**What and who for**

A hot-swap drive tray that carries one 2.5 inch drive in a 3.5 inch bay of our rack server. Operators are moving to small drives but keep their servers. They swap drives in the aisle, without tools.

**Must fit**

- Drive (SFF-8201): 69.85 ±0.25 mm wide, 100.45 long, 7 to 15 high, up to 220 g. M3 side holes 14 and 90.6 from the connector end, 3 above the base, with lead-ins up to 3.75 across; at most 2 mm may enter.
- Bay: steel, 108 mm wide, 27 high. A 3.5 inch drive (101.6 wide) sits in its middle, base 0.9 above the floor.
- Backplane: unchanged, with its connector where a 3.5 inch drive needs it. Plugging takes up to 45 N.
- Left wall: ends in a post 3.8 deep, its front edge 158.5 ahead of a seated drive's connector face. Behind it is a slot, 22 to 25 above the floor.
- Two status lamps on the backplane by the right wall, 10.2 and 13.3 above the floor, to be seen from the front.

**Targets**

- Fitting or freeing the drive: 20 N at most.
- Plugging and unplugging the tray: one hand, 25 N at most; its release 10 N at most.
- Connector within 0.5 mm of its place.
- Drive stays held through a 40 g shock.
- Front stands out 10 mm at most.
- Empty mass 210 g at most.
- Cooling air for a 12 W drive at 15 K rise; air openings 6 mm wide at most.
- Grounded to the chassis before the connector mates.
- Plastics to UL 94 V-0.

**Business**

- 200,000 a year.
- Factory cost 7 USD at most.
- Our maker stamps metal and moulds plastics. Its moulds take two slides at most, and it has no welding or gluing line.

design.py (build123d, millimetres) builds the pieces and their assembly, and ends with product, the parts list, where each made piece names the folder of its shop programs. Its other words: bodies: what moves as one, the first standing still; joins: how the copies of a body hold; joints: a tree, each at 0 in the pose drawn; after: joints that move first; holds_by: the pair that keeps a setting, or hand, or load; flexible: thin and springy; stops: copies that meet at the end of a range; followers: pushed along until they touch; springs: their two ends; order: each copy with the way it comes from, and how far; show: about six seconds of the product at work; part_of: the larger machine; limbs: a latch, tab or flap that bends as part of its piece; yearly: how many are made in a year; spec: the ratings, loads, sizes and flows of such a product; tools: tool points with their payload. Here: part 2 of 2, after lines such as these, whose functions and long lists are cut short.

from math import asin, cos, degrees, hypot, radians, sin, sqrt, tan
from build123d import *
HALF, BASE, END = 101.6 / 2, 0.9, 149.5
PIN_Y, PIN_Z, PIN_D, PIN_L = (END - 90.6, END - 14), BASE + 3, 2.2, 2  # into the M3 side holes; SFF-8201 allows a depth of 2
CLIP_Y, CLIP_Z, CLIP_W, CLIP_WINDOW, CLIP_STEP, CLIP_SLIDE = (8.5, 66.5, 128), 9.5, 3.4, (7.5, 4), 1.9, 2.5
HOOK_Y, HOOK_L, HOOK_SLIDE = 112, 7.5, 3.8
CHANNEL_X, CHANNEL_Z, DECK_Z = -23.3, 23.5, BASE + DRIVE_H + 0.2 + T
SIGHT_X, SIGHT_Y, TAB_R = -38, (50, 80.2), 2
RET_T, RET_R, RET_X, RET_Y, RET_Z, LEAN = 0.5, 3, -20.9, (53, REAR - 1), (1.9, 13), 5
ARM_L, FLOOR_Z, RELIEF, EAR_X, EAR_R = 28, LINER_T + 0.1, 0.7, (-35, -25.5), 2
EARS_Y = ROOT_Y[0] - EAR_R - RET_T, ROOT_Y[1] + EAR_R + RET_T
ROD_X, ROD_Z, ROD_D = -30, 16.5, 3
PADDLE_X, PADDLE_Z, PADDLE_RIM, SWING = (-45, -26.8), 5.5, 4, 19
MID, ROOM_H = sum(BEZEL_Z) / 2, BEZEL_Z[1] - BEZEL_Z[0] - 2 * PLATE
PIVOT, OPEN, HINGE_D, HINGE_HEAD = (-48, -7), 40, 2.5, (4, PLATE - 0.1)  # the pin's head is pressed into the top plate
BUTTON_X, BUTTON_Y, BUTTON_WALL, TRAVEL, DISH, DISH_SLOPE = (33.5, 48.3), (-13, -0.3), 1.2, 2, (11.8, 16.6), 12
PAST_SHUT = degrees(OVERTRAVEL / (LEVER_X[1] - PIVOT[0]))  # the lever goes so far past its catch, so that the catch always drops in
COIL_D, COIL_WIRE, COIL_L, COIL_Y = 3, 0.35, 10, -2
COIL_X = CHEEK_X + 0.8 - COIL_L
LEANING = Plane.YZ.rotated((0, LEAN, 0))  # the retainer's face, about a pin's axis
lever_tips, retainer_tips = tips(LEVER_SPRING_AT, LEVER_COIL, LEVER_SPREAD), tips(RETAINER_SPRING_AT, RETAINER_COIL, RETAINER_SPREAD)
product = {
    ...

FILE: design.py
    "joins": [
        ["Drive pin-1", "Retainer-1", "stake"], ["Drive pin-2", "Retainer-1", "stake"],
        ["Fixed pin-1", "Right liner-1", "stake"], ["Fixed pin-2", "Right liner-1", "stake"],
        ["Upper claw-1", "Lever-1", "press"], ["Lower claw-1", "Lever-1", "press"],  # a light fit; in use the bezel's plates shut the claws in
        ["Hinge pin-1", "Bezel-1", "press"],  # knurled, and shut in under the shield
        ["EMI shield-1", "Bezel-1", "snap"], ["Push nut-1", "Rod-1", "clamp"],
    ],

    "joints": [
        {"name": "release", "type": "slide", "on": "frame", "moves": "button", "at": [BUTTON_X[0], COIL_Y, MID], "axis": [1, 0, 0], "range": [0, TRAVEL]},
        {"name": "lever", "type": "hinge", "on": "frame", "moves": "lever", "at": [*PIVOT, MID], "axis": [0, 0, -1], "range": [-PAST_SHUT, OPEN],
         "after": {"release": TRAVEL}, "holds_by": ["Button-1", "Lever-1"]},  # only opening needs the release first
        {"name": "paddle", "type": "hinge", "on": "frame", "moves": "paddle", "at": [ROD_X, SIGHT_Y[1], ROD_Z], "axis": [0, 1, 0], "range": [0, SWING]},
    ],
    "limbs": [
        {"name": name, "of": "Retainer-1", "box": [[EAR_X[0], min(y, end), 0], [0, max(y, end), DECK_Z]], "at": [RET_X, y, PIN_Z], "axis": list(LEANING.y_dir * way), "range": [0, 11], "with": [pin]}
        for name, y, end, way, pin in (("front arm", EARS_Y[0] - 0.3, 0, -1, "Drive pin-1"), ("rear arm", EARS_Y[1] + 0.3, END, 1, "Drive pin-2"))
    ],
    "followers": [{"joint": arm, "between": [arm, "Paddle-1"], "toward": -1} for arm in ("front arm", "rear arm")],
    "stops": [
        {"joint": "release", "at": 0, "between": ["Button-1", "Bezel-1"]},
        {"joint": "release", "at": TRAVEL, "between": ["Button-1", "Bezel-1"]},
        {"joint": "lever", "at": -PAST_SHUT, "between": ["Lever-1", "Bezel-1"]},
        {"joint": "lever", "at": OPEN, "between": ["Lever-1", "Bezel-1"]},
        {"joint": "paddle", "at": 0, "between": ["Paddle-1", "Retainer-1"]},
        {"joint": "paddle", "at": SWING, "between": ["Paddle-1", "Bracket-1"]},
    ],
    "springs": [
        {"copy": "Button spring-1", "from": ["button", [COIL_X, COIL_Y, MID]], "to": ["frame", [COIL_X + COIL_L, COIL_Y, MID]]},
        {"copy": "Lever spring-1", "from": ["frame", lever_tips[0]], "to": ["lever", lever_tips[1]]},
        {"copy": "Retainer spring-1", "from": ["frame", retainer_tips[0]], "to": ["paddle", retainer_tips[1]]},
    ],
    "order": [
        {"group": "retainer", "steps": [
            {"put": ["Retainer-1"]},
            {"put": ["Drive pin-1", "Drive pin-2"], "from": list(LEANING.z_dir), "travel": 10},
            {"put": ["Paddle-1"], "from": [0, 0, 1], "travel": 25},
            {"put": ["Retainer spring-1"], "from": [0, 0, 1], "travel": 20}]},
        {"group": "right liner", "steps": [{"put": ["Right liner-1"]}, {"put": ["Fixed pin-1", "Fixed pin-2"], "from": [-1, 0, 0], "travel": 10}]},
        {"group": "right side", "steps": [
            {"put": ["Right rail-1"]},
            {"put": ["Side contact-1", "Side contact-2", "Light pipe-1"], "from": [-1, 0, 0], "travel": 10},
            {"put": ["@right liner"], "path": [[0, CLIP_SLIDE, 0], [-15, 0, 0]]}]},
        {"group": "left side", "steps": [
            {"put": ["Left rail-1"]},
            {"put": ["Side contact-3", "Side contact-4"], "from": [1, 0, 0], "travel": 10},
            {"put": ["Left liner-1"], "path": [[0, CLIP_SLIDE, 0], [15, 0, 0]]}]},
        {"group": "lever", "steps": [
            {"put": ["Lever-1"]},
            {"put": ["Upper claw-1"], "from": [0, 0, 1], "travel": 10},
            {"put": ["Lower claw-1"], "from": [0, 0, -1], "travel": 10},
            {"put": ["Lever spring-1"], "from": [0, 1, 0], "travel": 20}]},
        {"group": "front", "steps": [
            {"put": ["Bezel-1"]},
            {"put": ["@lever"], "from": [0, -1, 0], "travel": 25},
            {"put": ["Hinge pin-1"], "from": [0, 0, 1], "travel": 30},
            {"put": ["Button-1"], "path": [[TRAVEL - 0.4, 0, 0], [0, 20, 0]]},
            {"put": ["Button spring-1"], "from": [0, 1, 0], "travel": 10},
            {"put": ["EMI shield-1"], "from": [0, 1, 0], "travel": 20},
            {"put": ["@left side"], "path": [[0, 0, -1], [0, 20, 0]]},
            {"put": ["Bezel screw-1"], "from": [0, 1, 0], "travel": 15}]},
        {"put": ["Bracket-1"]},
        {"put": ["@retainer"], "from": [0, 0, -1], "travel": 30},
        {"put": ["Rod-1"], "from": [0, -1, 0], "travel": 155},
        {"put": ["Push nut-1"], "from": [0, 1, 0], "travel": 10},
        {"put": ["@right side"], "path": [[0, -HOOK_SLIDE, 0], [35, 0, 0]]},
        {"put": ["Front screw-2"], "from": [1, 0, 0], "travel": 15},
        {"put": ["@front"], "path": [[0, -15, 0], [-115, 0, 0]]},
        {"put": ["Front screw-1", "Rear screw-1"], "from": [-1, 0, 0], "travel": 15},
        {"put": ["Bezel screw-2", "Bezel screw-3"], "path": [[0, 10, 0], [0, 0, -25]]},
    ],
    "show": [
        {"move": {"release": TRAVEL}, "seconds": 0.6},
        {"move": {"lever": OPEN}, "seconds": 1},
        {"move": {"release": 0}, "seconds": 0.4},
        {"move": {"paddle": SWING}, "seconds": 1},
        {"move": {"paddle": 0}, "seconds": 0.8},
        {"move": {"release": TRAVEL}, "seconds": 0.4},
        {"move": {"lever": 0}, "seconds": 1.2},
        {"move": {"release": 0}, "seconds": 0.4},
    ],
    "spec": {
        "size": [112, 167, 28],
        "grams": 185,
        "loads": [{"joint": "lever", "newtons": 25}, {"joint": "release", "newtons": 10},
                  {"on": "Paddle-1", "newtons": 20, "way": [0, 0, 1], "at": [PADDLE_X[0] + 4, SIGHT_Y[1] - 5, PADDLE_Z]},
                  # Each pin takes a quarter of the plugging force, and of a 220 g drive at 40 g
                  *[{"on": f"{kind} pin-{i}", "newtons": newtons, "way": way}
                    for newtons, way in ((12, [0, -1, 0]), (22, [0, 0, -1])) for kind in ("Drive", "Fixed") for i in (1, 2)]],
        # The bracket has a 3.5 inch drive's width and three of its six side holes, but the tray takes only the small drive, whose bay has the retainer as its left wall
        "mates": [["Bracket-1", "drive 3.5"], ["Right liner-1", "drive 2.5 bay"]],
        "swap": {"pull": [0, -1, 0], "grip": "Lever-1", "release": "release", "tools": False},
        "air": {"in": [0, -1, 0], "watts": 12, "rise": 15},
    },
}
